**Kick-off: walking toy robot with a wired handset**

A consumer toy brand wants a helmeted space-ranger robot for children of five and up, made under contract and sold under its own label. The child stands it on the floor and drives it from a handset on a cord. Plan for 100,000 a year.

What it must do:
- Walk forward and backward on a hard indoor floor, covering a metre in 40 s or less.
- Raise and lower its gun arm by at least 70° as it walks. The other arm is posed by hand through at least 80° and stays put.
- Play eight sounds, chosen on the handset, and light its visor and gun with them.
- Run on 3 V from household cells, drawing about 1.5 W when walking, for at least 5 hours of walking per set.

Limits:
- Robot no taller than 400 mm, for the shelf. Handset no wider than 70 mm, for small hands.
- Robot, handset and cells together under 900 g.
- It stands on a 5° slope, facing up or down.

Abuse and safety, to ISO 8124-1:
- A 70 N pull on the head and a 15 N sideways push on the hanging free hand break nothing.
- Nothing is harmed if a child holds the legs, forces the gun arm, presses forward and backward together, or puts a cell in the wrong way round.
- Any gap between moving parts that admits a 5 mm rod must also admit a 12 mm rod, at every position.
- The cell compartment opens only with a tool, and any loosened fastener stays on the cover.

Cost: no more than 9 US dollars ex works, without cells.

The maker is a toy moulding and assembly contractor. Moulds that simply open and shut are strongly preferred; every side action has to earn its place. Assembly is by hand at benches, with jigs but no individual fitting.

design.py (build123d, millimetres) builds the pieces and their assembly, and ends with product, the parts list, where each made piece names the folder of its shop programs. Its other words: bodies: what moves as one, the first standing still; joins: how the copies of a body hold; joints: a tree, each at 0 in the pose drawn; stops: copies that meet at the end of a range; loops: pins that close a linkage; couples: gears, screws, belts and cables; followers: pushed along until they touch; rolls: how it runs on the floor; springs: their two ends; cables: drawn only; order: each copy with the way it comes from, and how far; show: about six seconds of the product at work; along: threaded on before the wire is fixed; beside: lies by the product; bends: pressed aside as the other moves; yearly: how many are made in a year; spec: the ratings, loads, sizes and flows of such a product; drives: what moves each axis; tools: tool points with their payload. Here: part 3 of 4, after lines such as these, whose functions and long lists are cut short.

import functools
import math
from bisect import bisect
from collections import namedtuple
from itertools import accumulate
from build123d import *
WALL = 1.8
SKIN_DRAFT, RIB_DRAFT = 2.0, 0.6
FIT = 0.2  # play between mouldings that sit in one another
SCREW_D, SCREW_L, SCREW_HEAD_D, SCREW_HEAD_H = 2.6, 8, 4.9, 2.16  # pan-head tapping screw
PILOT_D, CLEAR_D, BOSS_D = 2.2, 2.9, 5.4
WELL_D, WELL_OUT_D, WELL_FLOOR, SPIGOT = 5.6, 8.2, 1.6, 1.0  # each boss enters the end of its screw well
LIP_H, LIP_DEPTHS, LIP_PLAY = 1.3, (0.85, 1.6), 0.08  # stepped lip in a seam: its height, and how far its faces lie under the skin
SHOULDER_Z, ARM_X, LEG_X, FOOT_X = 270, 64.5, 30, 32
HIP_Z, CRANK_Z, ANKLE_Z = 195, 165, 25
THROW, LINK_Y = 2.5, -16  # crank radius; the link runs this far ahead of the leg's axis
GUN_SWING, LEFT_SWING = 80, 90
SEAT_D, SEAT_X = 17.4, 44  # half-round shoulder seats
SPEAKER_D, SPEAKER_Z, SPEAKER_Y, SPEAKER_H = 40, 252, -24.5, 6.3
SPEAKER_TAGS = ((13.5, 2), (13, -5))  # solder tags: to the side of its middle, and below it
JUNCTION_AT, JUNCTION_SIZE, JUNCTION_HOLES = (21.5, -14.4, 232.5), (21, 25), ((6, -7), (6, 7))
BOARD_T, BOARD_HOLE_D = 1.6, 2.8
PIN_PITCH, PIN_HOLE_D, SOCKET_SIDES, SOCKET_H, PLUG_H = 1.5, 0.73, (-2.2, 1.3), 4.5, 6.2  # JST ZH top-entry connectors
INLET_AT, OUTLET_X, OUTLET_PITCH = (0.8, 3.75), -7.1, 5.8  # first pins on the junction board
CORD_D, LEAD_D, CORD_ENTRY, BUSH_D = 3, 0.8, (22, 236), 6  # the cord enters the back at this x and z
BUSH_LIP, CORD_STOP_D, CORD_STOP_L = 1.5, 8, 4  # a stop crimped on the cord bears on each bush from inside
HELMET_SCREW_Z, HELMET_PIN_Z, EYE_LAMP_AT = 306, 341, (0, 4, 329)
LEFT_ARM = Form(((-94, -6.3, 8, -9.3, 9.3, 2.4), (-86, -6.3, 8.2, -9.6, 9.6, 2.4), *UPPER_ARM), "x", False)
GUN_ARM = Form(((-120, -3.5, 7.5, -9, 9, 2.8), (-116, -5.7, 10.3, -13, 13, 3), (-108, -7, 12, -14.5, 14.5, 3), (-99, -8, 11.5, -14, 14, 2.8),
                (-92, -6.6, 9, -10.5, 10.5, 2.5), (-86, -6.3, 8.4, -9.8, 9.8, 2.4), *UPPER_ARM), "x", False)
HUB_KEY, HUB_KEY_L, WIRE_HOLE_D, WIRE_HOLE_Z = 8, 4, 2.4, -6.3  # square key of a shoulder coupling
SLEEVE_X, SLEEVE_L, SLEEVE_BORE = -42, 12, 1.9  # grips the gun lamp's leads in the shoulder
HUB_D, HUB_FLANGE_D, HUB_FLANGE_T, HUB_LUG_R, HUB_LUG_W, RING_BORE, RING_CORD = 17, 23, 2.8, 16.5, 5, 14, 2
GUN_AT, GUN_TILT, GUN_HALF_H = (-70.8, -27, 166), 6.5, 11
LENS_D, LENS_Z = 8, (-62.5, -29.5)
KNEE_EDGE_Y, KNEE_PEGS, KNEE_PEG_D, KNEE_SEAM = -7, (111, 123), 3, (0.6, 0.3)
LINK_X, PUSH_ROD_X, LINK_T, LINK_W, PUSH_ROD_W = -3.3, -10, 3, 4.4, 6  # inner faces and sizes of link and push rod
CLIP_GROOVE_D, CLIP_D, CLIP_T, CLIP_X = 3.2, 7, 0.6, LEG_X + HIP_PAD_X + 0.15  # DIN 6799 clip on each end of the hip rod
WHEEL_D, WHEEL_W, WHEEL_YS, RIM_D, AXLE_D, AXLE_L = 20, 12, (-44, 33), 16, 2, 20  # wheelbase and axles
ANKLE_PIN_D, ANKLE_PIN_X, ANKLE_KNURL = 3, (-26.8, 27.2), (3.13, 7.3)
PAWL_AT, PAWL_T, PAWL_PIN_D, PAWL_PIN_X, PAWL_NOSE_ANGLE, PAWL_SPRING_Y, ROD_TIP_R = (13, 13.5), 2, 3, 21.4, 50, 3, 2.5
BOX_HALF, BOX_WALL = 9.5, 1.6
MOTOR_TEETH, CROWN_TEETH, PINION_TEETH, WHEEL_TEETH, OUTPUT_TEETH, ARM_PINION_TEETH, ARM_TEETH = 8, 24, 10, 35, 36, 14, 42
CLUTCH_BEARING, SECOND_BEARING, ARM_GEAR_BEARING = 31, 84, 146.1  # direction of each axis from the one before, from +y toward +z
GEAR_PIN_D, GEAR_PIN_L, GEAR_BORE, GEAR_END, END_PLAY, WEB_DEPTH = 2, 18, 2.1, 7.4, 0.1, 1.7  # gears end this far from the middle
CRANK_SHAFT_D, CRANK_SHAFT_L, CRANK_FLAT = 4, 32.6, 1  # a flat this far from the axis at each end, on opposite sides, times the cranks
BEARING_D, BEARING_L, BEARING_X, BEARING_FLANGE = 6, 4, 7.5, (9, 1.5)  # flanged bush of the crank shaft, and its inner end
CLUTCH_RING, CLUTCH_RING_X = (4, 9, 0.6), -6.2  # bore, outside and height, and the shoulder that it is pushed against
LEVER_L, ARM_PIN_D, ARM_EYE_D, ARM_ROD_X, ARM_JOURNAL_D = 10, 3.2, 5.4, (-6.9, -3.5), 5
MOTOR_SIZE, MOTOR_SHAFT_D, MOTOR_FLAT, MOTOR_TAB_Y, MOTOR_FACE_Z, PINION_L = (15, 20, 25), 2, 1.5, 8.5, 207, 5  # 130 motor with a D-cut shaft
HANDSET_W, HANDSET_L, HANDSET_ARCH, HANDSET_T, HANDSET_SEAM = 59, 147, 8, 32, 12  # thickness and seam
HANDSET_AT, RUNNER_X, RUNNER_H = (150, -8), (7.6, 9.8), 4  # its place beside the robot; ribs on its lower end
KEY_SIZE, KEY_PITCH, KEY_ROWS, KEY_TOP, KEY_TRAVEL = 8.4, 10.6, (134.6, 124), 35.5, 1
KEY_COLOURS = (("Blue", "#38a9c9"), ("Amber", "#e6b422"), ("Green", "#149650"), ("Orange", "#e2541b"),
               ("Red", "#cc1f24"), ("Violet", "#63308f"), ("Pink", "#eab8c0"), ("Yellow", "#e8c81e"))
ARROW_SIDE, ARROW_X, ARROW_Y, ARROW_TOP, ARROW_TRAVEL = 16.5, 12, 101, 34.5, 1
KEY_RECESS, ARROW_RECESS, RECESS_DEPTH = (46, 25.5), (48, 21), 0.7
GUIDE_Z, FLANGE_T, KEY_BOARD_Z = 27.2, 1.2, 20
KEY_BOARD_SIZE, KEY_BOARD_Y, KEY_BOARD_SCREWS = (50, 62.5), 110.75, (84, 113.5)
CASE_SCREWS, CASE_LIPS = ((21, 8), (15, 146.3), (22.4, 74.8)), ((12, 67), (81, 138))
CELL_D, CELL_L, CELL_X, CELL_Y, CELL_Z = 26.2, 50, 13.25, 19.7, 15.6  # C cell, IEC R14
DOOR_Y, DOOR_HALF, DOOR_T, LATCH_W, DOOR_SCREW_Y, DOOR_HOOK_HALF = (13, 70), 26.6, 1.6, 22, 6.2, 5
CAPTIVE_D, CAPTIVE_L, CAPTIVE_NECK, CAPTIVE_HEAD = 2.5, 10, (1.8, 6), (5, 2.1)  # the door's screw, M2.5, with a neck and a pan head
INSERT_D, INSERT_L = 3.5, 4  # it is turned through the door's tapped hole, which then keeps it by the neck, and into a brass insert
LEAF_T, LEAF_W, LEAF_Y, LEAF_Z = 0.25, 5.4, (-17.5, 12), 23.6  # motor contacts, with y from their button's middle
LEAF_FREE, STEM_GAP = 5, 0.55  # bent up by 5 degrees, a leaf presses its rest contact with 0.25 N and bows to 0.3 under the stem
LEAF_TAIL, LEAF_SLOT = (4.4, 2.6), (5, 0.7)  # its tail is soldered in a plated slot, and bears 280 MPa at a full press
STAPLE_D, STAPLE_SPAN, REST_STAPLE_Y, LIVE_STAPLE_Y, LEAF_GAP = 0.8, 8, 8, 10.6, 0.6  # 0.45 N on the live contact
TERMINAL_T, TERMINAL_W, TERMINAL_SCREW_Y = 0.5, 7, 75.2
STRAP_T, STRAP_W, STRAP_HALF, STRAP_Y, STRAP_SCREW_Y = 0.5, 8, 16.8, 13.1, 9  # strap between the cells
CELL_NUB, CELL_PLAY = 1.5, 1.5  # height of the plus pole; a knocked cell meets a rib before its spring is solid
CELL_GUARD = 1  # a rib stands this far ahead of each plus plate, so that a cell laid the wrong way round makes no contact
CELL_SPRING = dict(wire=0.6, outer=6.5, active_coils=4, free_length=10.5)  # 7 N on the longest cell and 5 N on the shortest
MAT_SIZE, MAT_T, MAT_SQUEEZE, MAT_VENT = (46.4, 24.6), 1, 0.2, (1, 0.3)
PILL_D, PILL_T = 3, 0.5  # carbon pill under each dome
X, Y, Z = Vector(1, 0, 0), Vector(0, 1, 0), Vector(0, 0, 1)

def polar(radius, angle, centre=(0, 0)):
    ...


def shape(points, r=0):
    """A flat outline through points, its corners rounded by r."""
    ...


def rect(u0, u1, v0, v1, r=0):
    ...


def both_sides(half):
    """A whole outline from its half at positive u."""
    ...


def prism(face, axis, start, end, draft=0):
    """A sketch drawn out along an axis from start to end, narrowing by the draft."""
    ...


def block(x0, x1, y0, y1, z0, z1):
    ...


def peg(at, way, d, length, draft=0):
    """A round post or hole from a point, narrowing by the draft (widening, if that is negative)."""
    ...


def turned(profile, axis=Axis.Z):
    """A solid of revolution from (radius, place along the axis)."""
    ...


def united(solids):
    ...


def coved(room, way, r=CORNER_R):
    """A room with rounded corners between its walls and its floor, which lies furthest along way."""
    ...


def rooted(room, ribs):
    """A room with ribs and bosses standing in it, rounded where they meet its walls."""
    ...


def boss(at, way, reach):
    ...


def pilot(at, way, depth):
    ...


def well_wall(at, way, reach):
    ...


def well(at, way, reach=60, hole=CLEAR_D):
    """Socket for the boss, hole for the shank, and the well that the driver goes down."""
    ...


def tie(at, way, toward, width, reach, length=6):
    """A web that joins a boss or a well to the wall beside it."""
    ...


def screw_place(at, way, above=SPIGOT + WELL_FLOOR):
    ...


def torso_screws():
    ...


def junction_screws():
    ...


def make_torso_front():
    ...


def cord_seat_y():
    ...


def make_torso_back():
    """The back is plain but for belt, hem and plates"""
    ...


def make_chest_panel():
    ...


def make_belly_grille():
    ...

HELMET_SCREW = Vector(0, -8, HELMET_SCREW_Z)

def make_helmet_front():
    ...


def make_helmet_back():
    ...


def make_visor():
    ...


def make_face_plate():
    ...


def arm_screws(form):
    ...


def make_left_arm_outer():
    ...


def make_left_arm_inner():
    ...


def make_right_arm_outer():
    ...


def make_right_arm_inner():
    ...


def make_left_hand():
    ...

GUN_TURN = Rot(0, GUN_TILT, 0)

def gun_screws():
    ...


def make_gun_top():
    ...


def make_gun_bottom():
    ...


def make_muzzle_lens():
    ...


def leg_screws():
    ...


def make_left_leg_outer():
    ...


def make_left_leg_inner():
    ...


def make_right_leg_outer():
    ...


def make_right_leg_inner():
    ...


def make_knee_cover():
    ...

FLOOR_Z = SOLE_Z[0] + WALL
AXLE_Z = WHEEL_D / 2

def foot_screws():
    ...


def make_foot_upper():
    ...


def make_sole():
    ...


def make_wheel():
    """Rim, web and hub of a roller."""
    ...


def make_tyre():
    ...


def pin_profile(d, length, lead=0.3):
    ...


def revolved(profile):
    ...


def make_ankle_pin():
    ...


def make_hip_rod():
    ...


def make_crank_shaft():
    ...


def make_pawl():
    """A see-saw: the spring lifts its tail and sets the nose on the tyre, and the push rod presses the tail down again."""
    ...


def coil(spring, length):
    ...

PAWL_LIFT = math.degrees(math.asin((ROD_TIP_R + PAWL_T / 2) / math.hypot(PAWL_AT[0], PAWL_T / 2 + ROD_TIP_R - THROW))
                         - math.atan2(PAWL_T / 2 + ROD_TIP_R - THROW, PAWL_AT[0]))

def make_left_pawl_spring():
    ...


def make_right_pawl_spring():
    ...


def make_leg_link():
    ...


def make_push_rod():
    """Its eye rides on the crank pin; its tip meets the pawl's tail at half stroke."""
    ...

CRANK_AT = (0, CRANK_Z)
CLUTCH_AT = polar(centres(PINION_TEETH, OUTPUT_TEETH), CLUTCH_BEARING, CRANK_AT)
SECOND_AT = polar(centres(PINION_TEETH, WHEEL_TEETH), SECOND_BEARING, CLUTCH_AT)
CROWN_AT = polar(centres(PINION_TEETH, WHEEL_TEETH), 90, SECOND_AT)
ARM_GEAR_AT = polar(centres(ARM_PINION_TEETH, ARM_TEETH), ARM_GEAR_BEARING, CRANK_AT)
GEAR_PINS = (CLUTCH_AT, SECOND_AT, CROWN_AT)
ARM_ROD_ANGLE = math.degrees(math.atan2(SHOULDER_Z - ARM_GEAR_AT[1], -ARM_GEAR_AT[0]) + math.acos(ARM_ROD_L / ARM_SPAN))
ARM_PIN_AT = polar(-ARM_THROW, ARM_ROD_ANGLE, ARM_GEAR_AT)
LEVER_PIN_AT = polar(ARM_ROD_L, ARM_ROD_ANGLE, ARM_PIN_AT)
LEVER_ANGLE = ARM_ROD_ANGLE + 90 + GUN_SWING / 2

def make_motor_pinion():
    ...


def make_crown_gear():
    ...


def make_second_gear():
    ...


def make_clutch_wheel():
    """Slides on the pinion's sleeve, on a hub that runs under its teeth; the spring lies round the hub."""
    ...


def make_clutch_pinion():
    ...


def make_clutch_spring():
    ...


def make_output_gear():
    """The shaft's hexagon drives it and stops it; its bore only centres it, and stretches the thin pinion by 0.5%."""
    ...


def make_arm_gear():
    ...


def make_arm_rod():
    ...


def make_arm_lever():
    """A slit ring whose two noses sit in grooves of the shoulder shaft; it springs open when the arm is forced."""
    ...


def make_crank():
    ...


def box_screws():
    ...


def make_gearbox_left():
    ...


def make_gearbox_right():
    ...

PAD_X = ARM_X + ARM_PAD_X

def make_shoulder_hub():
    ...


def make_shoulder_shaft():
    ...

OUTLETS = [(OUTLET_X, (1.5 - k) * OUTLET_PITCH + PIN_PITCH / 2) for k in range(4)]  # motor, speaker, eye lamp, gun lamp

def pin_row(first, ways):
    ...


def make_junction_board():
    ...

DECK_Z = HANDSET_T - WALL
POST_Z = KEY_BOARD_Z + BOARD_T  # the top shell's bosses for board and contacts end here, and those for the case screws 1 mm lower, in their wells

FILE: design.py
KEY_Y = sum(KEY_ROWS) / 2
KEY_SPOTS = [((k - 1.5) * KEY_PITCH, y) for y in KEY_ROWS for k in range(4)]
ARROW_SPOTS = ((-ARROW_X, ARROW_Y + 2, 180), (ARROW_X, ARROW_Y - 2, 0))  # backward, forward
# Minus and plus end of the cell on each side: minus lies on a spring and plus on a plate
CELL_ENDS = {1: (CELL_Y, CELL_Y + CELL_L), -1: (STRAP_Y + STRAP_T + CELL_L, STRAP_Y + STRAP_T)}


def handset_outline(wall=0.0):
    w, top = HANDSET_W / 2 - wall, HANDSET_L - wall / 2
    face = Face(Wire([*Wire.make_polygon([(-w, top), (-w, wall), (w, wall), (w, top)], close=False).edges(),
                      Edge.make_three_point_arc((w, top), (0, HANDSET_L + HANDSET_ARCH - wall), (-w, top))]))
    return face.fillet_2d(5 - wall, face.vertices())


def handset_room(end, wall=WALL):
    return prism(handset_outline(wall), "z", HANDSET_SEAM, end - math.copysign(wall, end - HANDSET_SEAM), 1.2)


def key_face(grow=0.0, x=0, y=0):
    half = KEY_SIZE / 2 + grow
    return rect(x - half, x + half, y - half, y + half, 0.8)


def arrow_face(grow=0.0, x=0, y=0, angle=0):
    return shape([polar(ARROW_SIDE / math.sqrt(3) + 2 * grow, 90 + angle + 120 * k, (x, y)) for k in range(3)], max(1.3 + grow, 0.5))


def case_screws():
    return [Vector(s * x, y, POST_Z) for x, y in CASE_SCREWS for s in (1, -1)]


def post_screws():
    """Bosses for the board, the two cell terminals and the strap."""
    return [Vector(x, y, POST_Z)
            for x, y in (*((0, y) for y in KEY_BOARD_SCREWS), (CELL_X, TERMINAL_SCREW_Y), (-CELL_X, TERMINAL_SCREW_Y), (0, STRAP_SCREW_Y))]


def handset_cord_hole():
    return peg((0, HANDSET_L + HANDSET_ARCH - 3, HANDSET_SEAM), Y, BUSH_D, 4)


def case_rebates():
    """Steps in the bottom shell's long sides, for the top shell's lips."""
    x0, x1 = HANDSET_W / 2 - WALL - 0.5, HANDSET_W / 2 - LIP_DEPTHS[0] + LIP_PLAY
    return [block(s * x0, s * x1, y0 - 0.3, y1 + 0.3, HANDSET_SEAM - LIP_H - FIT, HANDSET_SEAM + 0.5) for s in (1, -1) for y0, y1 in CASE_LIPS]


def key_holes():
    holes = [key_face(FIT, *spot) for spot in KEY_SPOTS] + [arrow_face(FIT, *spot) for spot in ARROW_SPOTS]
    return [prism(hole, "z", GUIDE_Z - 0.1, HANDSET_T, RIB_DRAFT) for hole in holes]


def make_handset_top():
    centred = lambda size, y, grow=0, r=2: rect(-size[0] / 2 - grow, size[0] / 2 + grow, y - size[1] / 2 - grow, y + size[1] / 2 + grow, r)
    with BuildPart() as top:
        add(handset_room(HANDSET_T, 0))
        fillet(top.faces().sort_by(Axis.Z)[-1].edges(), 1.8)
        clamp = prism(centred(MAT_SIZE, KEY_Y, 1.2, 2), "z", DECK_Z, POST_Z + 0.05, RIB_DRAFT).cut(  # frames the mat and squeezes its rim
            prism(centred(MAT_SIZE, KEY_Y, 0.1, 1), "z", POST_Z, POST_Z + MAT_T - MAT_SQUEEZE),
            prism(centred(MAT_SIZE, KEY_Y, -1.35, 0.5), "z", POST_Z, GUIDE_Z, RIB_DRAFT))
        guides = [prism(arrow_face(1.7, *spot), "z", DECK_Z, GUIDE_Z) for spot in ARROW_SPOTS]
        saddles = [prism(rect(-28, 28, y - 0.7, y + 0.7), "z", DECK_Z, CELL_Z + 5, RIB_DRAFT).cut(  # for the cells
            *(peg((s * CELL_X, y - 2, CELL_Z), Y, CELL_D + 0.25, 4) for s in (1, -1)), block(-3, 3, y - 2, y + 2, CELL_Z, CELL_Z + 7))
            for y in (CELL_Y + 10, CELL_Y + CELL_L - 10)]
        posts = [*(boss(p, -Z, 9) for p in case_screws()), *(boss(p + Z * SPIGOT, -Z, 8) for p in post_screws()),
                 *(tie(p + Z * 0.1, Z, -Y, 4.6, 9, 4) for p in case_screws()[2:4])]
        backs = [prism(rect(s * CELL_X - 0.9, s * CELL_X + 0.9, 1, STRAP_Y + 0.07), "z", DECK_Z, HANDSET_SEAM + 0.5, RIB_DRAFT) for s in (1, -1)]
        for s, (minus, plus) in CELL_ENDS.items():  # a rib behind each minus end, and a guard beside each plus pole
            low, high = sorted((minus - s * CELL_PLAY, plus - s * CELL_GUARD))
            backs += [prism(rect(s * CELL_X - 0.9, s * CELL_X + 0.9, y0, y1), "z", DECK_Z, z, RIB_DRAFT)
                      for y0, y1, z in ((STRAP_Y - 1, low, CELL_Z + STRAP_W / 2 + 0.7), (high, TERMINAL_SCREW_Y - 2, POST_Z + 0.2))]
        room = rooted(coved(handset_room(HANDSET_T), Z), [clamp, *saddles, *posts, *backs])
        add(room.cut(*united([*guides, prism(centred(ARROW_RECESS, ARROW_Y, 0.3), "z", DECK_Z, DECK_Z - RECESS_DEPTH)])), mode=Mode.SUBTRACT)
        add([block(*(s * (HANDSET_W / 2 - depth) for depth in LIP_DEPTHS), *ys, HANDSET_SEAM - LIP_H, HANDSET_SEAM) for s in (1, -1) for ys in CASE_LIPS])
        with BuildSketch(Plane.XY.offset(HANDSET_T)):
            add([centred(KEY_RECESS, KEY_Y), centred(ARROW_RECESS, ARROW_Y, 0, 3)])
        extrude(amount=-RECESS_DEPTH, mode=Mode.SUBTRACT)
        with BuildSketch(Plane.XY.offset(HANDSET_T)):  # grip: a grid of fine grooves, and three across the lower end
            add([rect(-23.5, 23.5, y - 0.3, y + 0.3)
                 for y in (4.5, 7, 9.5, *range(14, 85, 14))] + [rect(x - 0.3, x + 0.3, 14, 84) for x in (-23.2, -11.6, 0, 11.6, 23.2)])
        extrude(amount=-0.25, mode=Mode.SUBTRACT)
        add([*key_holes(), handset_cord_hole(), *(pilot(p, -Z, HANDSET_T - 1.9 - p.Z) for p in case_screws()),
             *(pilot(p + Z * SPIGOT, -Z, HANDSET_T - 2.9 - p.Z) for p in post_screws())], mode=Mode.SUBTRACT)
    return top.part


DOOR_SCREW = Vector(0, DOOR_SCREW_Y, 5.2)
INSERT_TOP = DOOR_SCREW + Z * (CAPTIVE_L - SPIGOT - WELL_FLOOR)  # set in from inside, so that the screw draws it onto its shoulder


def door_outline(grow=0.0):
    (y0, y1), half, strap = DOOR_Y, DOOR_HALF - FIT + grow, LATCH_W / 2 + grow
    return shape(both_sides(((strap, -2.3), (strap, y0 + FIT - grow), (half, y0 + FIT - grow), (half, y1 - FIT + grow))), 0.6)


def make_handset_bottom():
    """The back of the handset, with the opening for the cells"""
    with BuildPart() as bottom:
        add(handset_room(0, 0))
        fillet(bottom.faces().sort_by(Axis.Z)[0].edges(), 1.2)
        bulkhead = [prism(rect(s * (DOOR_HOOK_HALF + 0.4), s * 28, DOOR_Y[1] + 0.3, DOOR_Y[1] + 1.9), "z", 1, HANDSET_SEAM, RIB_DRAFT) for s in (1, -1)]
        terminal_backs = [prism(rect(s * CELL_X - 3.2, s * CELL_X + 3.2, DOOR_Y[1] + 0.3, DOOR_Y[1] + 1.9), "z", 1, CELL_Z - 1.1, RIB_DRAFT) for s in (1, -1)]
        landing = peg((0, DOOR_SCREW_Y, DOOR_T + 0.1), Z, WELL_OUT_D + 3.6, DOOR_SCREW.Z, 1)
        ties = [tie((p.X, p.Y, HANDSET_SEAM), -Z, Vector(p.X, lean).normalized(), 7, 11) for p, lean in zip(case_screws()[2:], (58, 58, 0, 0))]
        add(coved(handset_room(0), -Z).cut(*bulkhead, landing, *ties), mode=Mode.SUBTRACT)
        add(terminal_backs)
        add([*(well_wall(p, -Z, p.Z - 1) for p in case_screws()), *(peg((s * 14, KEY_Y, 1), Z, 4.8, KEY_BOARD_Z - 1, RIB_DRAFT) for s in (1, -1))])
        add([prism(door_outline(FIT), "z", -1, DOOR_T + 0.1), prism(rect(-DOOR_HALF, DOOR_HALF, *DOOR_Y, 0.6), "z", 0, WALL + 0.5),
             block(-LATCH_W / 2 - FIT, LATCH_W / 2 + FIT, WALL + 0.3, DOOR_Y[0] + 1, 0, WALL + 0.1).cut(landing),
             peg(DOOR_SCREW, -Z, WELL_OUT_D + 0.6, 6, -1)], mode=Mode.SUBTRACT)
        add([peg(DOOR_SCREW - Z * SPIGOT, Z, BOSS_D, 2), peg(INSERT_TOP, -Z, 2 * INSERT_D - 0.3, INSERT_TOP.Z - DOOR_SCREW.Z - 1, -RIB_DRAFT)])
        add([peg(INSERT_TOP, -Z, INSERT_D, INSERT_L), *case_rebates()], mode=Mode.SUBTRACT)
        add(united([*(c for p in case_screws() for c in well(p, -Z)), peg(INSERT_TOP, -Z, CLEAR_D, CAPTIVE_L), handset_cord_hole(),
                    *(peg((s * 14, KEY_Y, KEY_BOARD_Z), -Z, 2.4, KEY_BOARD_Z - WALL, RIB_DRAFT) for s in (1, -1))]), mode=Mode.SUBTRACT)
    return bottom.part


def make_battery_door():
    with BuildPart() as door:
        add(prism(door_outline(), "z", 0, DOOR_T))
        add(prism(rect(-LATCH_W / 2, LATCH_W / 2, -2.3, -0.1, 0.6), "z", DOOR_T, HANDSET_T - 5, RIB_DRAFT))  # finger tab on the handset's end
        add([prism(rect(s * RUNNER_X[0], s * RUNNER_X[1], -RUNNER_H, -1.2), "z", 0, HANDSET_T - 5, RIB_DRAFT) for s in (1, -1)])
        add([block(-DOOR_HOOK_HALF, DOOR_HOOK_HALF, DOOR_Y[1] - 3, end, z0, z1)  # hook
             for end, z0, z1 in ((DOOR_Y[1] - FIT, 1, WALL + 0.2), (DOOR_Y[1] + 2.5, WALL + 0.15, WALL + 1.5))])
        add([block(s * CELL_X - 0.7, s * CELL_X + 0.7, CELL_Y + 4, CELL_Y + CELL_L - 4, 1, CELL_Z - CELL_D / 2 - 0.1) for s in (1, -1)])
        add(well_wall(DOOR_SCREW, -Z, DOOR_SCREW.Z - 1))
        add(united(well(DOOR_SCREW, -Z, hole=CAPTIVE_D)), mode=Mode.SUBTRACT)  # tapped M2.5
    return door.part


def button(face_at, top, stem):
    """A hollow cap on a flange, with a stem down its middle. Its origin lies under the flange."""
    height = top - GUIDE_Z + FLANGE_T
    add(prism(face_at(0.9), "z", 0, FLANGE_T))
    cap = prism(face_at(0), "z", FLANGE_T, height, 1)
    add(cap.fillet(0.5, cap.faces().sort_by(Axis.Z)[-1].edges()))
    add(prism(face_at(-1.2), "z", 0, height - 1.4, 1), mode=Mode.SUBTRACT)
    add(peg((0, 0, height - 1), -Z, 2.6, height - 1 + stem, RIB_DRAFT))


def make_key():
    with BuildPart() as key:
        button(key_face, KEY_TOP, 0)
    return key.part


def make_arrow_button():
    under = GUIDE_Z - FLANGE_T
    with BuildPart() as arrow:
        button(arrow_face, ARROW_TOP, under - LEAF_Z - LEAF_T - STEM_GAP)
        add([peg((s * 5.4, -4.6, 0.5), -Z, 1.8, under + 0.5 - POST_Z - ARROW_TRAVEL, 1) for s in (1, -1)])  # legs that stop on the board
    return arrow.part


def mat_dome(x, y, solid):
    top = GUIDE_Z - FLANGE_T - POST_Z
    profile = (((0, 0.5), (4.7, 0.5), (4.7, MAT_T), (2.8, top - 1.1), (2.7, top), (0, top)) if solid else
               ((0, 0), (3.9, 0), (3.9, MAT_T - 0.1), (2.3, top - 1.6), (1.8, top - 1.6), (1.65, KEY_TRAVEL + PILL_T), (0, KEY_TRAVEL + PILL_T)))
    return turned(profile).moved(Location((x, y - KEY_Y, 0)))


def mat_vents():
    """Grooves underneath, by which the air leaves a pressed dome."""
    w, depth = MAT_VENT
    return [block(-MAT_SIZE[0] / 2, MAT_SIZE[0] / 2, y - KEY_Y - w / 2, y - KEY_Y + w / 2, 0, depth) for y in KEY_ROWS]


def make_key_mat():
    """Eight domes, each cured onto a carbon pill that bridges its key's lands"""
    with BuildPart() as mat:
        with BuildSketch():
            RectangleRounded(*MAT_SIZE, 1)
        extrude(amount=MAT_T)
        add([mat_dome(x, y, True) for x, y in KEY_SPOTS])
        add(united([*(mat_dome(x, y, False) for x, y in KEY_SPOTS), *mat_vents()]), mode=Mode.SUBTRACT)
    return mat.part


LEAF_ROOTS = [(x, y + LEAF_Y[0] + LEAF_T / 2) for x, y, _ in ARROW_SPOTS]

STAPLE_HOLES = [[(x + s * STAPLE_SPAN / 2, y + v) for v in (REST_STAPLE_Y, LIVE_STAPLE_Y) for s in (1, -1)] for x, y, _ in ARROW_SPOTS]


def make_handset_board():
    on_board = lambda spots: [(x, y - KEY_BOARD_Y) for x, y in spots]
    with BuildPart() as board:
        with BuildSketch():
            Rectangle(*KEY_BOARD_SIZE)
            with Locations(*on_board((0, y) for y in KEY_BOARD_SCREWS)):
                Circle(BOARD_HOLE_D / 2, mode=Mode.SUBTRACT)
            with Locations(*on_board(spot for holes in STAPLE_HOLES for spot in holes)):
                Circle(STAPLE_D / 2 + 0.1, mode=Mode.SUBTRACT)
            with Locations(*on_board(LEAF_ROOTS)):
                SlotOverall(*LEAF_SLOT, mode=Mode.SUBTRACT)
        extrude(amount=BOARD_T)
    return board.part


# ---- Contacts
def bent_strip(points, t, r):
    """Edge view of a strip along a line of points, with bends of inner radius r."""
    with BuildSketch() as edge:
        with BuildLine():
            FilletPolyline(*points, radius=r + t / 2)
        trace(line_width=t)
    return edge.sketch.face()


def make_contact_leaf():
    """Origin: where its tail enters the board."""
    rise, length = LEAF_Z - POST_Z + LEAF_T / 2, LEAF_Y[1] - LEAF_Y[0] - LEAF_T / 2
    with BuildPart() as leaf:
        add(prism(bent_strip(((0, -LEAF_TAIL[1]), (0, rise), (length, rise)), LEAF_T, 3 * LEAF_T), "x", -LEAF_W / 2, LEAF_W / 2))
        add([block(s * LEAF_TAIL[0] / 2, s * LEAF_W, -1, 1, -5, 0) for s in (1, -1)], mode=Mode.SUBTRACT)
    return leaf.part


STAPLE_R, STAPLE_TAIL = 1.2, BOARD_T + 1
REST_RISE, LIVE_RISE = LEAF_Z + LEAF_T + STAPLE_D / 2 - POST_Z, LEAF_Z - LEAF_GAP - STAPLE_D / 2 - POST_Z


def staple(rise, r):
    with BuildPart() as wire:
        with BuildLine(Plane.XZ):
            FilletPolyline((-STAPLE_SPAN / 2, -STAPLE_TAIL), (-STAPLE_SPAN / 2, rise), (STAPLE_SPAN / 2, rise), (STAPLE_SPAN / 2, -STAPLE_TAIL), radius=r)
        with BuildSketch(Plane((-STAPLE_SPAN / 2, 0, -STAPLE_TAIL))):
            Circle(STAPLE_D / 2)
        sweep()
    return wire.part


def make_rest_contact():
    return staple(REST_RISE, STAPLE_R)


def make_live_contact():
    return staple(LIVE_RISE, STAPLE_R)


TERMINAL_DROP, TERMINAL_FOOT = POST_Z - CELL_Z + 4, TERMINAL_SCREW_Y + 4 - CELL_Y - CELL_L


def make_cell_terminal():
    """Origin: the corner between the face that the cell presses and the face that lies on the boss."""
    t = TERMINAL_T
    with BuildPart() as terminal:
        add(prism(bent_strip(((t / 2, -TERMINAL_DROP), (t / 2, -t / 2), (TERMINAL_FOOT, -t / 2)), t, t), "x", -TERMINAL_W / 2, TERMINAL_W / 2))
        with Locations((0, TERMINAL_SCREW_Y - CELL_Y - CELL_L, 0)):
            Hole(CLEAR_D / 2)
    return terminal.part


STRAP_FOOT_W = 6.4


def make_cell_strap():
    """Joins the cells in series: a spring is soldered on one end, and the other is a plus plate; ribs of the top shell stand behind both."""
    t = STRAP_T
    with BuildPart() as strap:
        add(block(-STRAP_HALF, STRAP_HALF, STRAP_Y, STRAP_Y + t, CELL_Z - STRAP_W / 2, CELL_Z + STRAP_W / 2))
        add(prism(bent_strip(((STRAP_Y + t / 2, CELL_Z), (STRAP_Y + t / 2, POST_Z - t / 2), (STRAP_SCREW_Y - STRAP_FOOT_W / 2, POST_Z - t / 2)), t, t), "x",
                  -STRAP_FOOT_W / 2, STRAP_FOOT_W / 2))
        add(peg((0, STRAP_SCREW_Y, POST_Z - 1), Z, CLEAR_D, 2), mode=Mode.SUBTRACT)
    return strap.part


def make_cell_spring():
    return coil(CELL_SPRING, CELL_Y - STRAP_Y - STRAP_T)


# ================================================================ Bought parts
def pan_head_screw(shank, head_d, head_h):
    with BuildPart() as screw:
        add(revolved([*shank, (head_d / 2, 0), (head_d / 2, 1.25), (1.65, head_h), (0, head_h)]))
        with BuildSketch(Plane.XY.offset(head_h)):
            Rectangle(2.6, 0.6)
            Rectangle(0.6, 2.6)
        extrude(amount=-1.2, mode=Mode.SUBTRACT)
    return screw.part


def make_screw():
    r = SCREW_D / 2
    return pan_head_screw([(0, -SCREW_L), (0.25, -SCREW_L), (r, 2.08 - SCREW_L), (r, 0)], SCREW_HEAD_D, SCREW_HEAD_H)


def make_door_screw():
    r, (neck_d, neck_l) = CAPTIVE_D / 2, CAPTIVE_NECK
    return pan_head_screw([(0, -CAPTIVE_L), (r - 0.3, -CAPTIVE_L), (r, 0.3 - CAPTIVE_L), (r, -neck_l), (neck_d / 2, -neck_l), (neck_d / 2, 0)], *CAPTIVE_HEAD)


def make_door_insert():
    return revolved(((CAPTIVE_D / 2, -INSERT_L), (INSERT_D / 2, -INSERT_L), (INSERT_D / 2, 0), (CAPTIVE_D / 2, 0)))


def make_key_pill():
    with BuildPart() as pill:
        Cylinder(PILL_D / 2, PILL_T, align=(Align.CENTER, Align.CENTER, Align.MIN))
    return pill.part


def make_dowel(length):
    return revolved([(r, z + length / 2) for r, z in pin_profile(GEAR_PIN_D, length, 0.2)])


def make_motor():
    flats, across, length = MOTOR_SIZE
    with BuildPart() as can:
        with BuildSketch():
            Circle(across / 2)
            Rectangle(flats, across, mode=Mode.INTERSECT)
        extrude(amount=-length)
        add([peg((0, 0, 0), Z, 6, 1.6), peg((0, 0, -length), -Z, 10, 2),
             *(block(-1, 1, s * MOTOR_TAB_Y - 0.2, s * MOTOR_TAB_Y + 0.2, -length - 3, -length) for s in (1, -1))])
        add([peg((0, 0, 2), -Z, MOTOR_SHAFT_D + 0.06, length + 3), peg((0, 0, -3), -Z, 13.4, length - 8)], mode=Mode.SUBTRACT)
    return can.part


def make_motor_rotor():
    end, r = 1 - MOTOR_SIZE[2], MOTOR_SHAFT_D / 2
    with BuildPart() as rotor:
        add(revolved([(0, end - 1.9), (r, end - 1.9), (r, end + 4.1), (6.4, end + 4.1), (6.4, -3.1), (r, -3.1), (r, 9.5), (0, 9.5)]))
        add(block(MOTOR_FLAT - r, r, -r, r, 4.2, 9.5), mode=Mode.SUBTRACT)
    return rotor.part


def make_lamp():
    with BuildPart() as led:
        Cylinder(2.5, 8.6, align=(Align.CENTER, Align.CENTER, Align.MIN))
        fillet(led.edges().sort_by(Axis.Z)[-1], 2.4)
        add([peg((0, 0, 0), Z, 5.8, 1), *(block(s * 1, s * 1.5, -0.25, 0.25, -4, 0) for s in (1, -1))])
    return led.part


def make_speaker():
    r = SPEAKER_D / 2
    with BuildPart() as speaker:
        add(revolved([(0, 1.6), (6, 2.2), (r - 1.5, 0.6), (r - 1.5, 0), (r, 0), (r, 2.4), (r - 2, 2.4), (10, 4), (10, SPEAKER_H), (0, SPEAKER_H)]))
        add([block(u - 1, u + 1, v - 0.2, v + 0.2, 2.5, SPEAKER_H) for u, v in SPEAKER_TAGS])
    return speaker.part


def make_cell():
    r, can = CELL_D / 2, CELL_L - CELL_NUB
    return revolved([(0, 0), (r - 0.6, 0), (r, 0.6), (r, can - 0.6), (r - 0.6, can), (3.5, can), (3.5, CELL_L), (0, CELL_L)])


def ring(bore, outer, height):
    return revolved(((bore / 2, 0), (outer / 2, 0), (outer / 2, height), (bore / 2, height)))


def make_hip_clip():
    with BuildPart() as clip:
        add(ring(CLIP_GROOVE_D, CLIP_D, CLIP_T))
        add(block(0, CLIP_D, -1.4, 1.4, 0, CLIP_T), mode=Mode.SUBTRACT)
    return clip.part


def make_clutch_ring():
    return ring(*CLUTCH_RING)


def make_cord_stop():
    return ring(CORD_D, CORD_STOP_D, CORD_STOP_L)


def make_cord_bush():
    bore, neck = CORD_D / 2, BUSH_D / 2
    return revolved([(bore, -BUSH_LIP), (neck + 1.4, -BUSH_LIP), (neck + 1.4, 0), (neck, 0), (neck, WALL + 0.3), (neck + 1.4, WALL + 0.3), (neck + 1.4, 3.4),
                     (bore + 0.8, 4), (bore + 0.6, 7), (bore, 7)])


def make_bearing_bush():
    inner, outer, (flange_d, flange_t) = (CRANK_SHAFT_D + 0.06) / 2, BEARING_D / 2, BEARING_FLANGE
    return revolved([(inner, 0), (outer - 0.2, 0), (outer, 0.2), (outer, BEARING_L - flange_t), (flange_d / 2, BEARING_L - flange_t),
                     (flange_d / 2, BEARING_L), (inner, BEARING_L)])


def make_lead_sleeve():
    return ring(SLEEVE_BORE, WIRE_HOLE_D + 0.04, SLEEVE_L)


def plug_outline(ways, grow=0.0):
    """With a key on one side, so that it enters one way only. The first pin stands at the origin."""
    x0, x1, y0, y1 = SOCKET_SIDES[0] + 0.9 - grow, SOCKET_SIDES[1] - 0.4 + grow, (1 - ways) * PIN_PITCH - 1 - grow, 1 + grow
    return shape(((x0, y0), (x1, y0), (x1, y1), (x0 - 0.5, y1), (x0 - 0.5, -grow), (x0, -grow)))


def make_socket(ways):
    with BuildPart() as socket:
        add(block(*SOCKET_SIDES, -ways * PIN_PITCH, PIN_PITCH, 0, SOCKET_H))
        add(prism(plug_outline(ways), "z", 1, SOCKET_H), mode=Mode.SUBTRACT)
        add([peg((*pin, -BOARD_T - 1.1), Z, 0.5, BOARD_T + 5) for pin in pin_row((0, 0), ways)])
    return socket.part


def make_plug(ways):
    with BuildPart() as plug:
        add(prism(plug_outline(ways, 0.01), "z", 1, PLUG_H))
        add([peg((*pin, 1), Z, 0.5, 3.2) for pin in pin_row((0, 0), ways)], mode=Mode.SUBTRACT)
    return plug.part


def make_friction_ring():
    with BuildPart() as o_ring:
        Torus((RING_BORE + RING_CORD) / 2, RING_CORD / 2)
    return o_ring.part


# ================================================================ Cores of the cord, and wire pads from the handset board's middle
CORES = ("MOTOR_A", "MOTOR_B", "SPEAKER_HI", "SPEAKER_LO", "LAMP_HI", "LAMP_LO")
PAD_PITCH = 2.54
CORD_PADS = [(0, (k - 8) * PAD_PITCH) for k in range(6)]
CELL_PADS = ((19.5, -28), (-19.5, -28))  # plus, minus


# ================================================================ Places
def on_x(spot, angle=0, x=0):
    """For a piece built along z whose axis lies along x, through spot = (y, z)."""
    return Plane((x, *spot), x_dir=Y, z_dir=X).location * Rot(0, 0, angle)


def meshed(angle, count, other, bearing):
    """The angle at which a gear's teeth lie in the gaps of its neighbour's; bearing points from that neighbour to it."""
    return bearing + 180 + 180 / other - (angle - bearing) * count / other


ARM_GEAR_ANGLE = ARM_ROD_ANGLE + 180
OUTPUT_ANGLE = 0  # on the shaft's hexagon; the arm gear's bearing is such that it meshes with the gun hanging
CLUTCH_ANGLE = meshed(OUTPUT_ANGLE, OUTPUT_TEETH, PINION_TEETH, CLUTCH_BEARING)
SECOND_ANGLE = meshed(CLUTCH_ANGLE, WHEEL_TEETH, PINION_TEETH, SECOND_BEARING)
CROWN_ANGLE = meshed(SECOND_ANGLE, WHEEL_TEETH, PINION_TEETH, 90)
PINION_ANGLE = -(CROWN_ANGLE + 180 / CROWN_TEETH - 90) * CROWN_TEETH / MOTOR_TEETH

SIDES = {"left": 1, "right": -1}
MOTOR = Location((0, CROWN_AT[0], MOTOR_FACE_Z), (180, 0, 0))
LEFT_SHOULDER, RIGHT_SHOULDER = (Location((s * ARM_X, 0, SHOULDER_Z)) for s in (1, -1))
GUN = Location(GUN_AT)
BARREL = GUN * GUN_TURN
GUN_LAMP = BARREL * Location((0, 0, LENS_Z[1] + 1.2), (180, 0, 0))
EYE_LAMP = Plane(EYE_LAMP_AT, x_dir=X, z_dir=-Y).location
JUNCTION = Plane(JUNCTION_AT, x_dir=X, z_dir=Y).location
HANDSET = Location((*HANDSET_AT, RUNNER_H), (90 + RIB_DRAFT, 0, 0))  # it stands on the two runners of its door
CORD_BUSHES = (Plane((CORD_ENTRY[0], cord_seat_y() - WALL - 0.15, CORD_ENTRY[1]), z_dir=Y).location,
               HANDSET * Plane((0, HANDSET_L + HANDSET_ARCH - WALL - 0.25, HANDSET_SEAM), z_dir=Y).location)
LINK_XS, PUSH_ROD_XS = ((LEG_X + x, -LEG_X - x - LINK_T) for x in (LINK_X, PUSH_ROD_X))
CRANK_PIN_ZS = (CRANK_Z + THROW, CRANK_Z - THROW)


def hand(x, y, z):
    """A point of the handset."""
    return tuple((HANDSET * Location((x, y, z))).position)


def hand_way(x, y, z):
    return tuple(Vector(hand(x, y, z)) - Vector(hand(0, 0, 0)))


def copies(piece, *numbers):
    return [f"{piece}-{n}" for n in numbers]


if __name__ == "__main__":
    screw, lamp, bush, key, arrow, cell = make_screw(), make_lamp(), make_cord_bush(), make_key(), make_arrow_button(), make_cell()
    knee, link, push_rod, upper, sole, pawl = make_knee_cover(), make_leg_link(), make_push_rod(), make_foot_upper(), make_sole(), make_pawl()
    wheel, tyre, axle, gear_pin, ankle_pin = make_wheel(), make_tyre(), make_dowel(AXLE_L), make_dowel(GEAR_PIN_L), make_ankle_pin()
    leaf, rest, live, terminal = make_contact_leaf(), make_rest_contact(), make_live_contact(), make_cell_terminal()
    crank, clip, bearing, socket, plug = make_crank(), make_hip_clip(), make_bearing_bush(), make_socket(2), make_plug(2)
    pill, cell_spring, cord_stop = make_key_pill(), make_cell_spring(), make_cord_stop()
    keys = [HANDSET * Location((x, y, GUIDE_Z - FLANGE_T)) for x, y in KEY_SPOTS]
    wheels = [on_x((y, AXLE_Z), 0, s * FOOT_X) for s in (1, -1) for y in WHEEL_YS]
    assembly = Compound(children=[
        Location() * make_torso_front(),  # Torso front-1
        Location() * make_torso_back(),  # Torso back-1
        Location() * make_chest_panel(),  # Chest panel-1
        Location() * make_belly_grille(),  # Belly grille-1
        *[screw_place(p, Y) * screw for p in torso_screws()],  # Torso screw
        Plane((0, SPEAKER_Y, SPEAKER_Z), x_dir=X, z_dir=Y).location * make_speaker(),  # Speaker-1
        JUNCTION * make_junction_board(),  # Junction board-1
        *[screw_place(p, Y, BOARD_T) * screw for p in junction_screws()],  # Junction screw
        JUNCTION * Location((*INLET_AT, BOARD_T)) * make_socket(6),  # Cord socket-1
        JUNCTION * Location((*INLET_AT, BOARD_T)) * make_plug(6),  # Cord plug-1
        *[JUNCTION * Location((*first, BOARD_T)) * socket for first in OUTLETS],  # Lead socket
        *[JUNCTION * Location((*first, BOARD_T)) * plug for first in OUTLETS],  # Lead plug
        *[place * bush for place in CORD_BUSHES],  # Cord bush
        *[place * Location((0, 0, -BUSH_LIP - CORD_STOP_L)) * cord_stop for place in CORD_BUSHES],  # Cord stop
        Location() * make_helmet_front(),  # Helmet front-1
        Location() * make_helmet_back(),  # Helmet back-1
        Location() * make_visor(),  # Visor-1
        Location() * make_face_plate(),  # Face plate-1
        EYE_LAMP * lamp,  # Lamp-1
        screw_place(HELMET_SCREW, Y) * screw,  # Helmet screw-1
        Location() * make_gearbox_left(),  # Gearbox left-1
        Location() * make_gearbox_right(),  # Gearbox right-1
        *[screw_place(p, -X) * screw for p in box_screws()],  # Gearbox screw
        *[Plane((s * BEARING_X, *CRANK_AT), z_dir=X * s).location * bearing for s in (1, -1)],  # Bearing bush
        MOTOR * make_motor(),  # Motor-1
        MOTOR * Rot(0, 0, -PINION_ANGLE) * make_motor_rotor(),  # Motor rotor-1
        Location((0, CROWN_AT[0], MOTOR_FACE_Z - 9.2), (0, 0, PINION_ANGLE)) * make_motor_pinion(),  # Motor pinion-1
        *[on_x(spot, 0, -GEAR_PIN_L / 2) * gear_pin for spot in GEAR_PINS],  # Gear pin
        on_x(CROWN_AT, CROWN_ANGLE) * make_crown_gear(),  # Crown gear-1
        on_x(SECOND_AT, SECOND_ANGLE) * make_second_gear(),  # Second gear-1
        on_x(CLUTCH_AT, CLUTCH_ANGLE) * make_clutch_wheel(),  # Clutch wheel-1
        on_x(CLUTCH_AT, CLUTCH_ANGLE) * make_clutch_pinion(),  # Clutch pinion-1
        on_x(CLUTCH_AT, 0, CLUTCH_RING_X) * make_clutch_spring(),  # Clutch spring-1
        on_x(CLUTCH_AT, 0, CLUTCH_RING_X - CLUTCH_RING[2]) * make_clutch_ring(),  # Clutch ring-1
        on_x(CRANK_AT, OUTPUT_ANGLE) * make_output_gear(),  # Output gear-1
        on_x(CRANK_AT) * make_crank_shaft(),  # Crank shaft-1
        *[Plane((0, *CRANK_AT), x_dir=Z * s, z_dir=X * s).location * crank for s in (1, -1)],  # Crank
        on_x(ARM_GEAR_AT, ARM_GEAR_ANGLE) * make_arm_gear(),  # Arm gear-1
        on_x(ARM_PIN_AT, ARM_ROD_ANGLE, ARM_ROD_X[0] + 0.4) * make_arm_rod(),  # Arm rod-1
        on_x((0, SHOULDER_Z), LEVER_ANGLE) * make_arm_lever(),  # Arm lever-1
        on_x((0, HIP_Z)) * make_hip_rod(),  # Hip rod-1
        *[Plane((s * CLIP_X, 0, HIP_Z), x_dir=-Z, z_dir=X * s).location * clip for s in (1, -1)],  # Hip clip
        LEFT_SHOULDER * make_left_arm_outer(),  # Left arm outer-1
        LEFT_SHOULDER * make_left_arm_inner(),  # Left arm inner-1
        LEFT_SHOULDER * make_left_hand(),  # Left hand-1
        Location((0, 0, SHOULDER_Z)) * make_shoulder_hub(),  # Shoulder hub-1
        on_x((0, SHOULDER_Z), 0, PAD_X - 2) * make_friction_ring(),  # Friction ring-1
        RIGHT_SHOULDER * make_right_arm_outer(),  # Right arm outer-1
        RIGHT_SHOULDER * make_right_arm_inner(),  # Right arm inner-1
        Location((0, 0, SHOULDER_Z)) * make_shoulder_shaft(),  # Shoulder shaft-1
        on_x((0, SHOULDER_Z + WIRE_HOLE_Z), 0, SLEEVE_X - SLEEVE_L) * make_lead_sleeve(),  # Lead sleeve-1
        *[screw_place(p + (s * ARM_X, 0, SHOULDER_Z), -X * s) * screw for s, form in ((1, LEFT_ARM), (-1, GUN_ARM)) for p in arm_screws(form)],  # Arm screw
        *[screw_place((s * PAD_X, 0, SHOULDER_Z), X * s, HUB_KEY_L + WELL_FLOOR) * screw for s in (1, -1)],  # Shoulder screw
        GUN * make_gun_top(),  # Gun top-1
        GUN * make_gun_bottom(),  # Gun bottom-1
        BARREL * make_muzzle_lens(),  # Muzzle lens-1
        GUN_LAMP * lamp,  # Lamp-2
        *[BARREL * screw_place(p, Y) * screw for p in gun_screws()],  # Gun screw
        Location((LEG_X, 0, 0)) * make_left_leg_outer(),  # Left leg outer-1
        Location((LEG_X, 0, 0)) * make_left_leg_inner(),  # Left leg inner-1
        Location((-LEG_X, 0, 0)) * make_right_leg_outer(),  # Right leg outer-1
        Location((-LEG_X, 0, 0)) * make_right_leg_inner(),  # Right leg inner-1
        *[screw_place(p + X * (s * LEG_X), X * s) * screw for s in (1, -1) for p in leg_screws()],  # Leg screw
        *[Location((s * LEG_X, KNEE_EDGE_Y, 0)) * knee for s in (1, -1)],  # Knee cover
        *[on_x((LINK_Y, HIP_Z), 0, x) * link for x in LINK_XS],  # Leg link
        *[on_x((0, z), 0, x) * push_rod for x, z in zip(PUSH_ROD_XS, CRANK_PIN_ZS)],  # Push rod
        *[Location((s * FOOT_X, 0, 0)) * upper for s in (1, -1)],  # Foot upper
        *[Location((s * FOOT_X, 0, 0)) * sole for s in (1, -1)],  # Sole
        *[screw_place(p + X * (s * FOOT_X), -Z) * screw for s in (1, -1) for p, _ in foot_screws()],  # Foot screw
        *[on_x((y, ANKLE_Z), 0, s * FOOT_X + ANKLE_PIN_X[1]) * ankle_pin for s in (1, -1) for y in (0, LINK_Y)],  # Ankle pin
        *[place * wheel for place in wheels],  # Wheel
        *[place * tyre for place in wheels],  # Tyre
        *[place * Location((0, 0, -AXLE_L / 2)) * axle for place in wheels],  # Axle
        *[Location((s * FOOT_X, *PAWL_AT), (lift, 0, 0)) * pawl for s, lift in ((1, 0), (-1, PAWL_LIFT))],  # Pawl
        Location((FOOT_X, PAWL_SPRING_Y, FLOOR_Z)) * make_left_pawl_spring(),  # Left pawl spring-1
        Location((-FOOT_X, PAWL_SPRING_Y, FLOOR_Z)) * make_right_pawl_spring(),  # Right pawl spring-1
        HANDSET * make_handset_top(),  # Handset top-1
        HANDSET * make_handset_bottom(),  # Handset bottom-1
        HANDSET * make_battery_door(),  # Battery door-1
        *[HANDSET * screw_place(p, -Z) * screw for p in case_screws()],  # Case screw
        HANDSET * screw_place(DOOR_SCREW, -Z) * make_door_screw(),  # Door screw-1
        HANDSET * Location(INSERT_TOP) * make_door_insert(),  # Door insert-1
        *[HANDSET * screw_place(p, -Z, t) * screw for p, t in zip(post_screws(), (BOARD_T, BOARD_T, TERMINAL_T, TERMINAL_T, STRAP_T))],  # Post screw
        keys[0] * key,  # Blue key-1
        keys[1] * key,  # Amber key-1
        keys[2] * key,  # Green key-1
        keys[3] * key,  # Orange key-1
        keys[4] * key,  # Red key-1
        keys[5] * key,  # Violet key-1
        keys[6] * key,  # Pink key-1
        keys[7] * key,  # Yellow key-1
        *[HANDSET * Location((x, y, GUIDE_Z - FLANGE_T), (0, 0, angle)) * arrow for x, y, angle in ARROW_SPOTS],  # Arrow button
        HANDSET * Location((0, KEY_Y, POST_Z)) * make_key_mat(),  # Key mat-1
        *[HANDSET * Location((x, y, POST_Z + KEY_TRAVEL)) * pill for x, y in KEY_SPOTS],  # Key pill
        HANDSET * Location((0, KEY_BOARD_Y, KEY_BOARD_Z)) * make_handset_board(),  # Handset board-1
        *[HANDSET * Location((x, y, POST_Z)) * leaf for x, y in LEAF_ROOTS],  # Contact leaf
        *[HANDSET * Location((x, y + REST_STAPLE_Y, POST_Z)) * rest for x, y, _ in ARROW_SPOTS],  # Rest contact
        *[HANDSET * Location((x, y + LIVE_STAPLE_Y, POST_Z)) * live for x, y, _ in ARROW_SPOTS],  # Live contact
        *[HANDSET * Location((s * CELL_X, CELL_Y + CELL_L, POST_Z)) * terminal for s in (1, -1)],  # Cell terminal
        HANDSET * make_cell_strap(),  # Cell strap-1
        *[HANDSET * Plane((s * CELL_X, minus, CELL_Z), z_dir=-Y * s).location * cell_spring for s, (minus, _) in CELL_ENDS.items()],  # Cell spring
        *[HANDSET * Plane((s * CELL_X, minus, CELL_Z), z_dir=Y * s).location * cell for s, (minus, _) in CELL_ENDS.items()],  # Cell
    ])

# ================================================================ The product
BLUE, GOLD, BLACK, GREY, WHITE = "#1d4f91 plastic", "#b39152 paint", "#161616 plastic", "#56514f plastic", "#ecebe4 plastic"
POM = "acetal (POM)"
MADE = (
    ("ABS", BLUE, ("Torso front", "Torso back", "Left arm outer", "Left arm inner", "Right arm outer", "Right arm inner",
                   "Left leg outer", "Left leg inner", "Right leg outer", "Right leg inner", "Sole")),
    ("ABS", BLACK, ("Chest panel", "Belly grille", "Knee cover", "Foot upper", "Handset top", "Handset bottom", "Battery door")),
    ("ABS", GOLD, ("Helmet front", "Helmet back")), ("ABS", "#d9a088 paint", ("Face plate",)), ("ABS", GREY, ("Gun top", "Gun bottom")),
    ("ABS", "#67655b plastic", ("Gearbox left", "Gearbox right")), ("ABS", "#cf2028 plastic", ("Arrow button",)),
    ("PS", "#b3161f plastic", ("Visor", "Muzzle lens")),  # transparent red styrene, which lets the lamps shine through
    ("PVC", "#1b4679 plastic", ("Left hand",)),
    (POM, WHITE, ("Crown gear", "Clutch wheel", "Output gear", "Crank", "Arm rod", "Shoulder hub", "Shoulder shaft", "Push rod", "Leg link", "Wheel")),
    ("PA6", WHITE, ("Motor pinion", "Second gear", "Clutch pinion", "Arm gear", "Arm lever", "Pawl")),
    ("rubber NR", "black rubber", ("Tyre",)), ("silicone", "grey rubber", ("Key mat",)),
    ("cold-heading steel C10C", "nickel steel", ("Ankle pin",)), ("bolt steel 23MnB4", "nickel steel", ("Crank shaft", "Hip rod")),
    ("spring steel", "steel", ("Clutch spring", "Left pawl spring", "Right pawl spring")), ("spring steel", "nickel steel", ("Cell spring",)),
    ("phosphor bronze", "silver", ("Contact leaf",)), ("brass C260", "silver", ("Rest contact", "Live contact")),
    ("brass C260", "nickel", ("Cell terminal", "Cell strap")),
    ("FR4", "green plastic", ("Junction board", "Handset board")))
KEYS = [f"{colour} key" for colour, _ in KEY_COLOURS]
pieces = {name: {"folder": name.lower().replace(" ", "_"), "material": material, "finish": finish} for material, finish, names in MADE for name in names}
pieces |= {f"{colour} key": {"folder": "key", "material": "ABS", "finish": f"{shade} plastic"} for colour, shade in KEY_COLOURS}
pieces |= {f"{where} screw": {"bought": f"TAPPING {SCREW_D}x{SCREW_L}"}
           for where in ("Torso", "Junction", "Helmet", "Gearbox", "Arm", "Shoulder", "Gun", "Leg", "Foot", "Case", "Post")}
MOTOR_NAME = "DC motor, 130 size, 3 V, 1.3 W, D-cut shaft"
pieces |= {
    "Motor": {"bought": MOTOR_NAME, "material": "steel", "finish": "zinc steel", "grams": 12},
    "Motor rotor": {"bought": MOTOR_NAME, "material": "steel", "finish": "steel", "grams": 6},
    "Gear pin": {"bought": f"ISO2338 {GEAR_PIN_D}x{GEAR_PIN_L}"}, "Axle": {"bought": f"ISO2338 {AXLE_D}x{AXLE_L}"},
    "Hip clip": {"bought": f"DIN6799 {CLIP_GROOVE_D}"}, "Door insert": {"bought": f"INSERT M{CAPTIVE_D}x{INSERT_L}"},
    "Door screw": {"bought": f"captive pan-head screw M{CAPTIVE_D} x {CAPTIVE_L}, necked", "material": "steel", "finish": "zinc steel", "grams": 0.5,
                   "threads": [{"male": True, "d": CAPTIVE_D, "pitch": 0.45, "from": (0, 0, -CAPTIVE_NECK[1]), "to": (0, 0, -CAPTIVE_L)}]},
    "Clutch ring": {"bought": f"push-on retaining ring for a {CLUTCH_RING[0]} mm stud", "material": "spring steel", "finish": "blackened steel", "grams": 0.15},
    "Key pill": {"bought": f"conductive carbon pill {PILL_D} x {PILL_T}", "material": "silicone", "finish": "black rubber", "grams": 0.004},
    "Friction ring": {"bought": f"ORING {RING_BORE}x{RING_CORD}"}, "Lamp": {"bought": "LED 5", "finish": "red plastic"},
    "Speaker": {"bought": "speaker 40 mm, 8 ohm, 0.25 W", "material": "steel", "finish": "black plastic", "grams": 9},
    "Cell": {"bought": "cell C (IEC LR14) 1.5 V alkaline", "material": "steel", "finish": "#2b2b2b paint", "grams": 66},
    "Bearing bush": {"bought": f"flanged sintered bronze bush {CRANK_SHAFT_D} x {BEARING_D} x {BEARING_L}", "material": "sintered bronze",
                     "finish": "bronze", "grams": 0.65},
    "Lead sleeve": {"bought": "silicone cable sleeve 2.4 x 12", "material": "silicone", "finish": "grey rubber", "grams": 0.03},
    **{f"{use} {half}": {"bought": f"JST ZH {half}, {ways} ways, 1 A", "material": "PA6", "finish": WHITE, "grams": 0.03 * ways}
       for use, ways in (("Cord", 6), ("Lead", 2)) for half in ("socket", "plug")},
    "Cord bush": {"bought": "strain-relief grommet for 3 mm cable", "material": "rubber", "finish": "black rubber", "grams": 0.3},
    "Cord stop": {"bought": "crimp-on stop for 3 mm cable", "material": "aluminium", "finish": "aluminium", "grams": 0.45}}
pieces["Contact leaf"]["flexible"] = True


def one(*names):
    return [f"{name}-1" for name in names]


def hinge(name, on, moves, at, axis=(1, 0, 0), **more):
    return {"name": name, "type": "hinge", "on": on, "moves": moves, "at": at, "axis": axis, **more}


def put(what, way=None, travel=0, **more):
    return {"put": what if isinstance(what, list) else [what], **({"from": tuple(way), "travel": travel} if travel else {}), **more}


def group(name, *steps):
    return {"group": name, "steps": list(steps)}


PILLS = copies("Key pill", *range(1, len(KEY_SPOTS) + 1))
bodies = {
    "torso": one("Torso front"),
    "crank": [*one("Crank shaft", "Output gear"), *copies("Crank", 1, 2)],
    "clutch": one("Clutch wheel", "Clutch pinion", "Clutch spring", "Clutch ring"),
    "second gear": one("Second gear"), "crown gear": one("Crown gear"), "rotor": one("Motor rotor", "Motor pinion"),
    "arm gear": one("Arm gear"), "arm rod": one("Arm rod"),
    "gun arm": [*one("Right arm outer", "Right arm inner", "Shoulder shaft", "Arm lever", "Gun top", "Gun bottom", "Muzzle lens", "Lead sleeve"),
                "Lamp-2", "Shoulder screw-2", *copies("Arm screw", 3, 4, 5), *copies("Gun screw", 1, 2)],
    "left arm": [*one("Left arm outer", "Left arm inner", "Left hand", "Shoulder hub", "Friction ring", "Shoulder screw"), *copies("Arm screw", 1, 2)]}
joints = [
    hinge("crank", "torso", "crank", (0, *CRANK_AT)), hinge("clutch", "torso", "clutch", (0, *CLUTCH_AT)),
    hinge("second gear", "torso", "second gear", (0, *SECOND_AT)), hinge("crown gear", "torso", "crown gear", (0, *CROWN_AT)),
    hinge("motor", "torso", "rotor", (0, CROWN_AT[0], MOTOR_FACE_Z), (0, 0, 1)), hinge("arm gear", "torso", "arm gear", (BOX_HALF / 2, *ARM_GEAR_AT)),
    hinge("arm rod", "arm gear", "arm rod", (sum(ARM_ROD_X) / 2, *ARM_PIN_AT)),
    hinge("gun shoulder", "torso", "gun arm", (-SEAT_X - 2, 0, SHOULDER_Z), (-1, 0, 0), range=[0, GUN_SWING]),
    hinge("left shoulder", "torso", "left arm", (SEAT_X + 2, 0, SHOULDER_Z), (-1, 0, 0), range=[0, LEFT_SWING], holds_by=one("Friction ring", "Torso back"))]
stops = [{"joint": "left shoulder", "at": at, "between": one("Shoulder hub", shell)} for at, shell in ((0, "Torso back"), (LEFT_SWING, "Torso front"))]
loops = [{"between": ["arm rod", "gun arm"], "at": (sum(ARM_ROD_X) / 2, *LEVER_PIN_AT), "axis": (1, 0, 0)}]
joins = [[*one(a, b), how] for a, b, how in (
    ("Chest panel", "Torso front", "glue"), ("Belly grille", "Torso front", "glue"), ("Speaker", "Torso front", "glue"),
    ("Visor", "Helmet front", "glue"), ("Face plate", "Helmet front", "glue"), ("Lamp", "Helmet back", "glue"),
    ("Motor pinion", "Motor rotor", "press"), ("Output gear", "Crank shaft", "press"), ("Clutch ring", "Clutch pinion", "press"),
    ("Door insert", "Handset bottom", "press"), ("Cell spring", "Cell strap", "solder"),
    ("Lead sleeve", "Shoulder shaft", "press"), ("Cord socket", "Junction board", "solder"), ("Cord plug", "Cord socket", "press"))]
joins += [["Cell spring-2", "Cell terminal-2", "solder"], *([pin, "Gearbox left-1", "press"] for pin in copies("Gear pin", 1, 2, 3)),
          *(["Key mat-1", pill, "overmould"] for pill in PILLS)]
# The plugs hold in their sockets by friction and pull out by hand
joins += [join for n in range(1, 5) for join in ([f"Lead socket-{n}", "Junction board-1", "solder"], [f"Lead plug-{n}", f"Lead socket-{n}", "press"])]
followers, springs, bends, foot_steps, leg_steps = [], [], [], [], {}
HIP_SWING = round(math.degrees(math.asin(THROW / (HIP_Z - CRANK_Z))), 2)
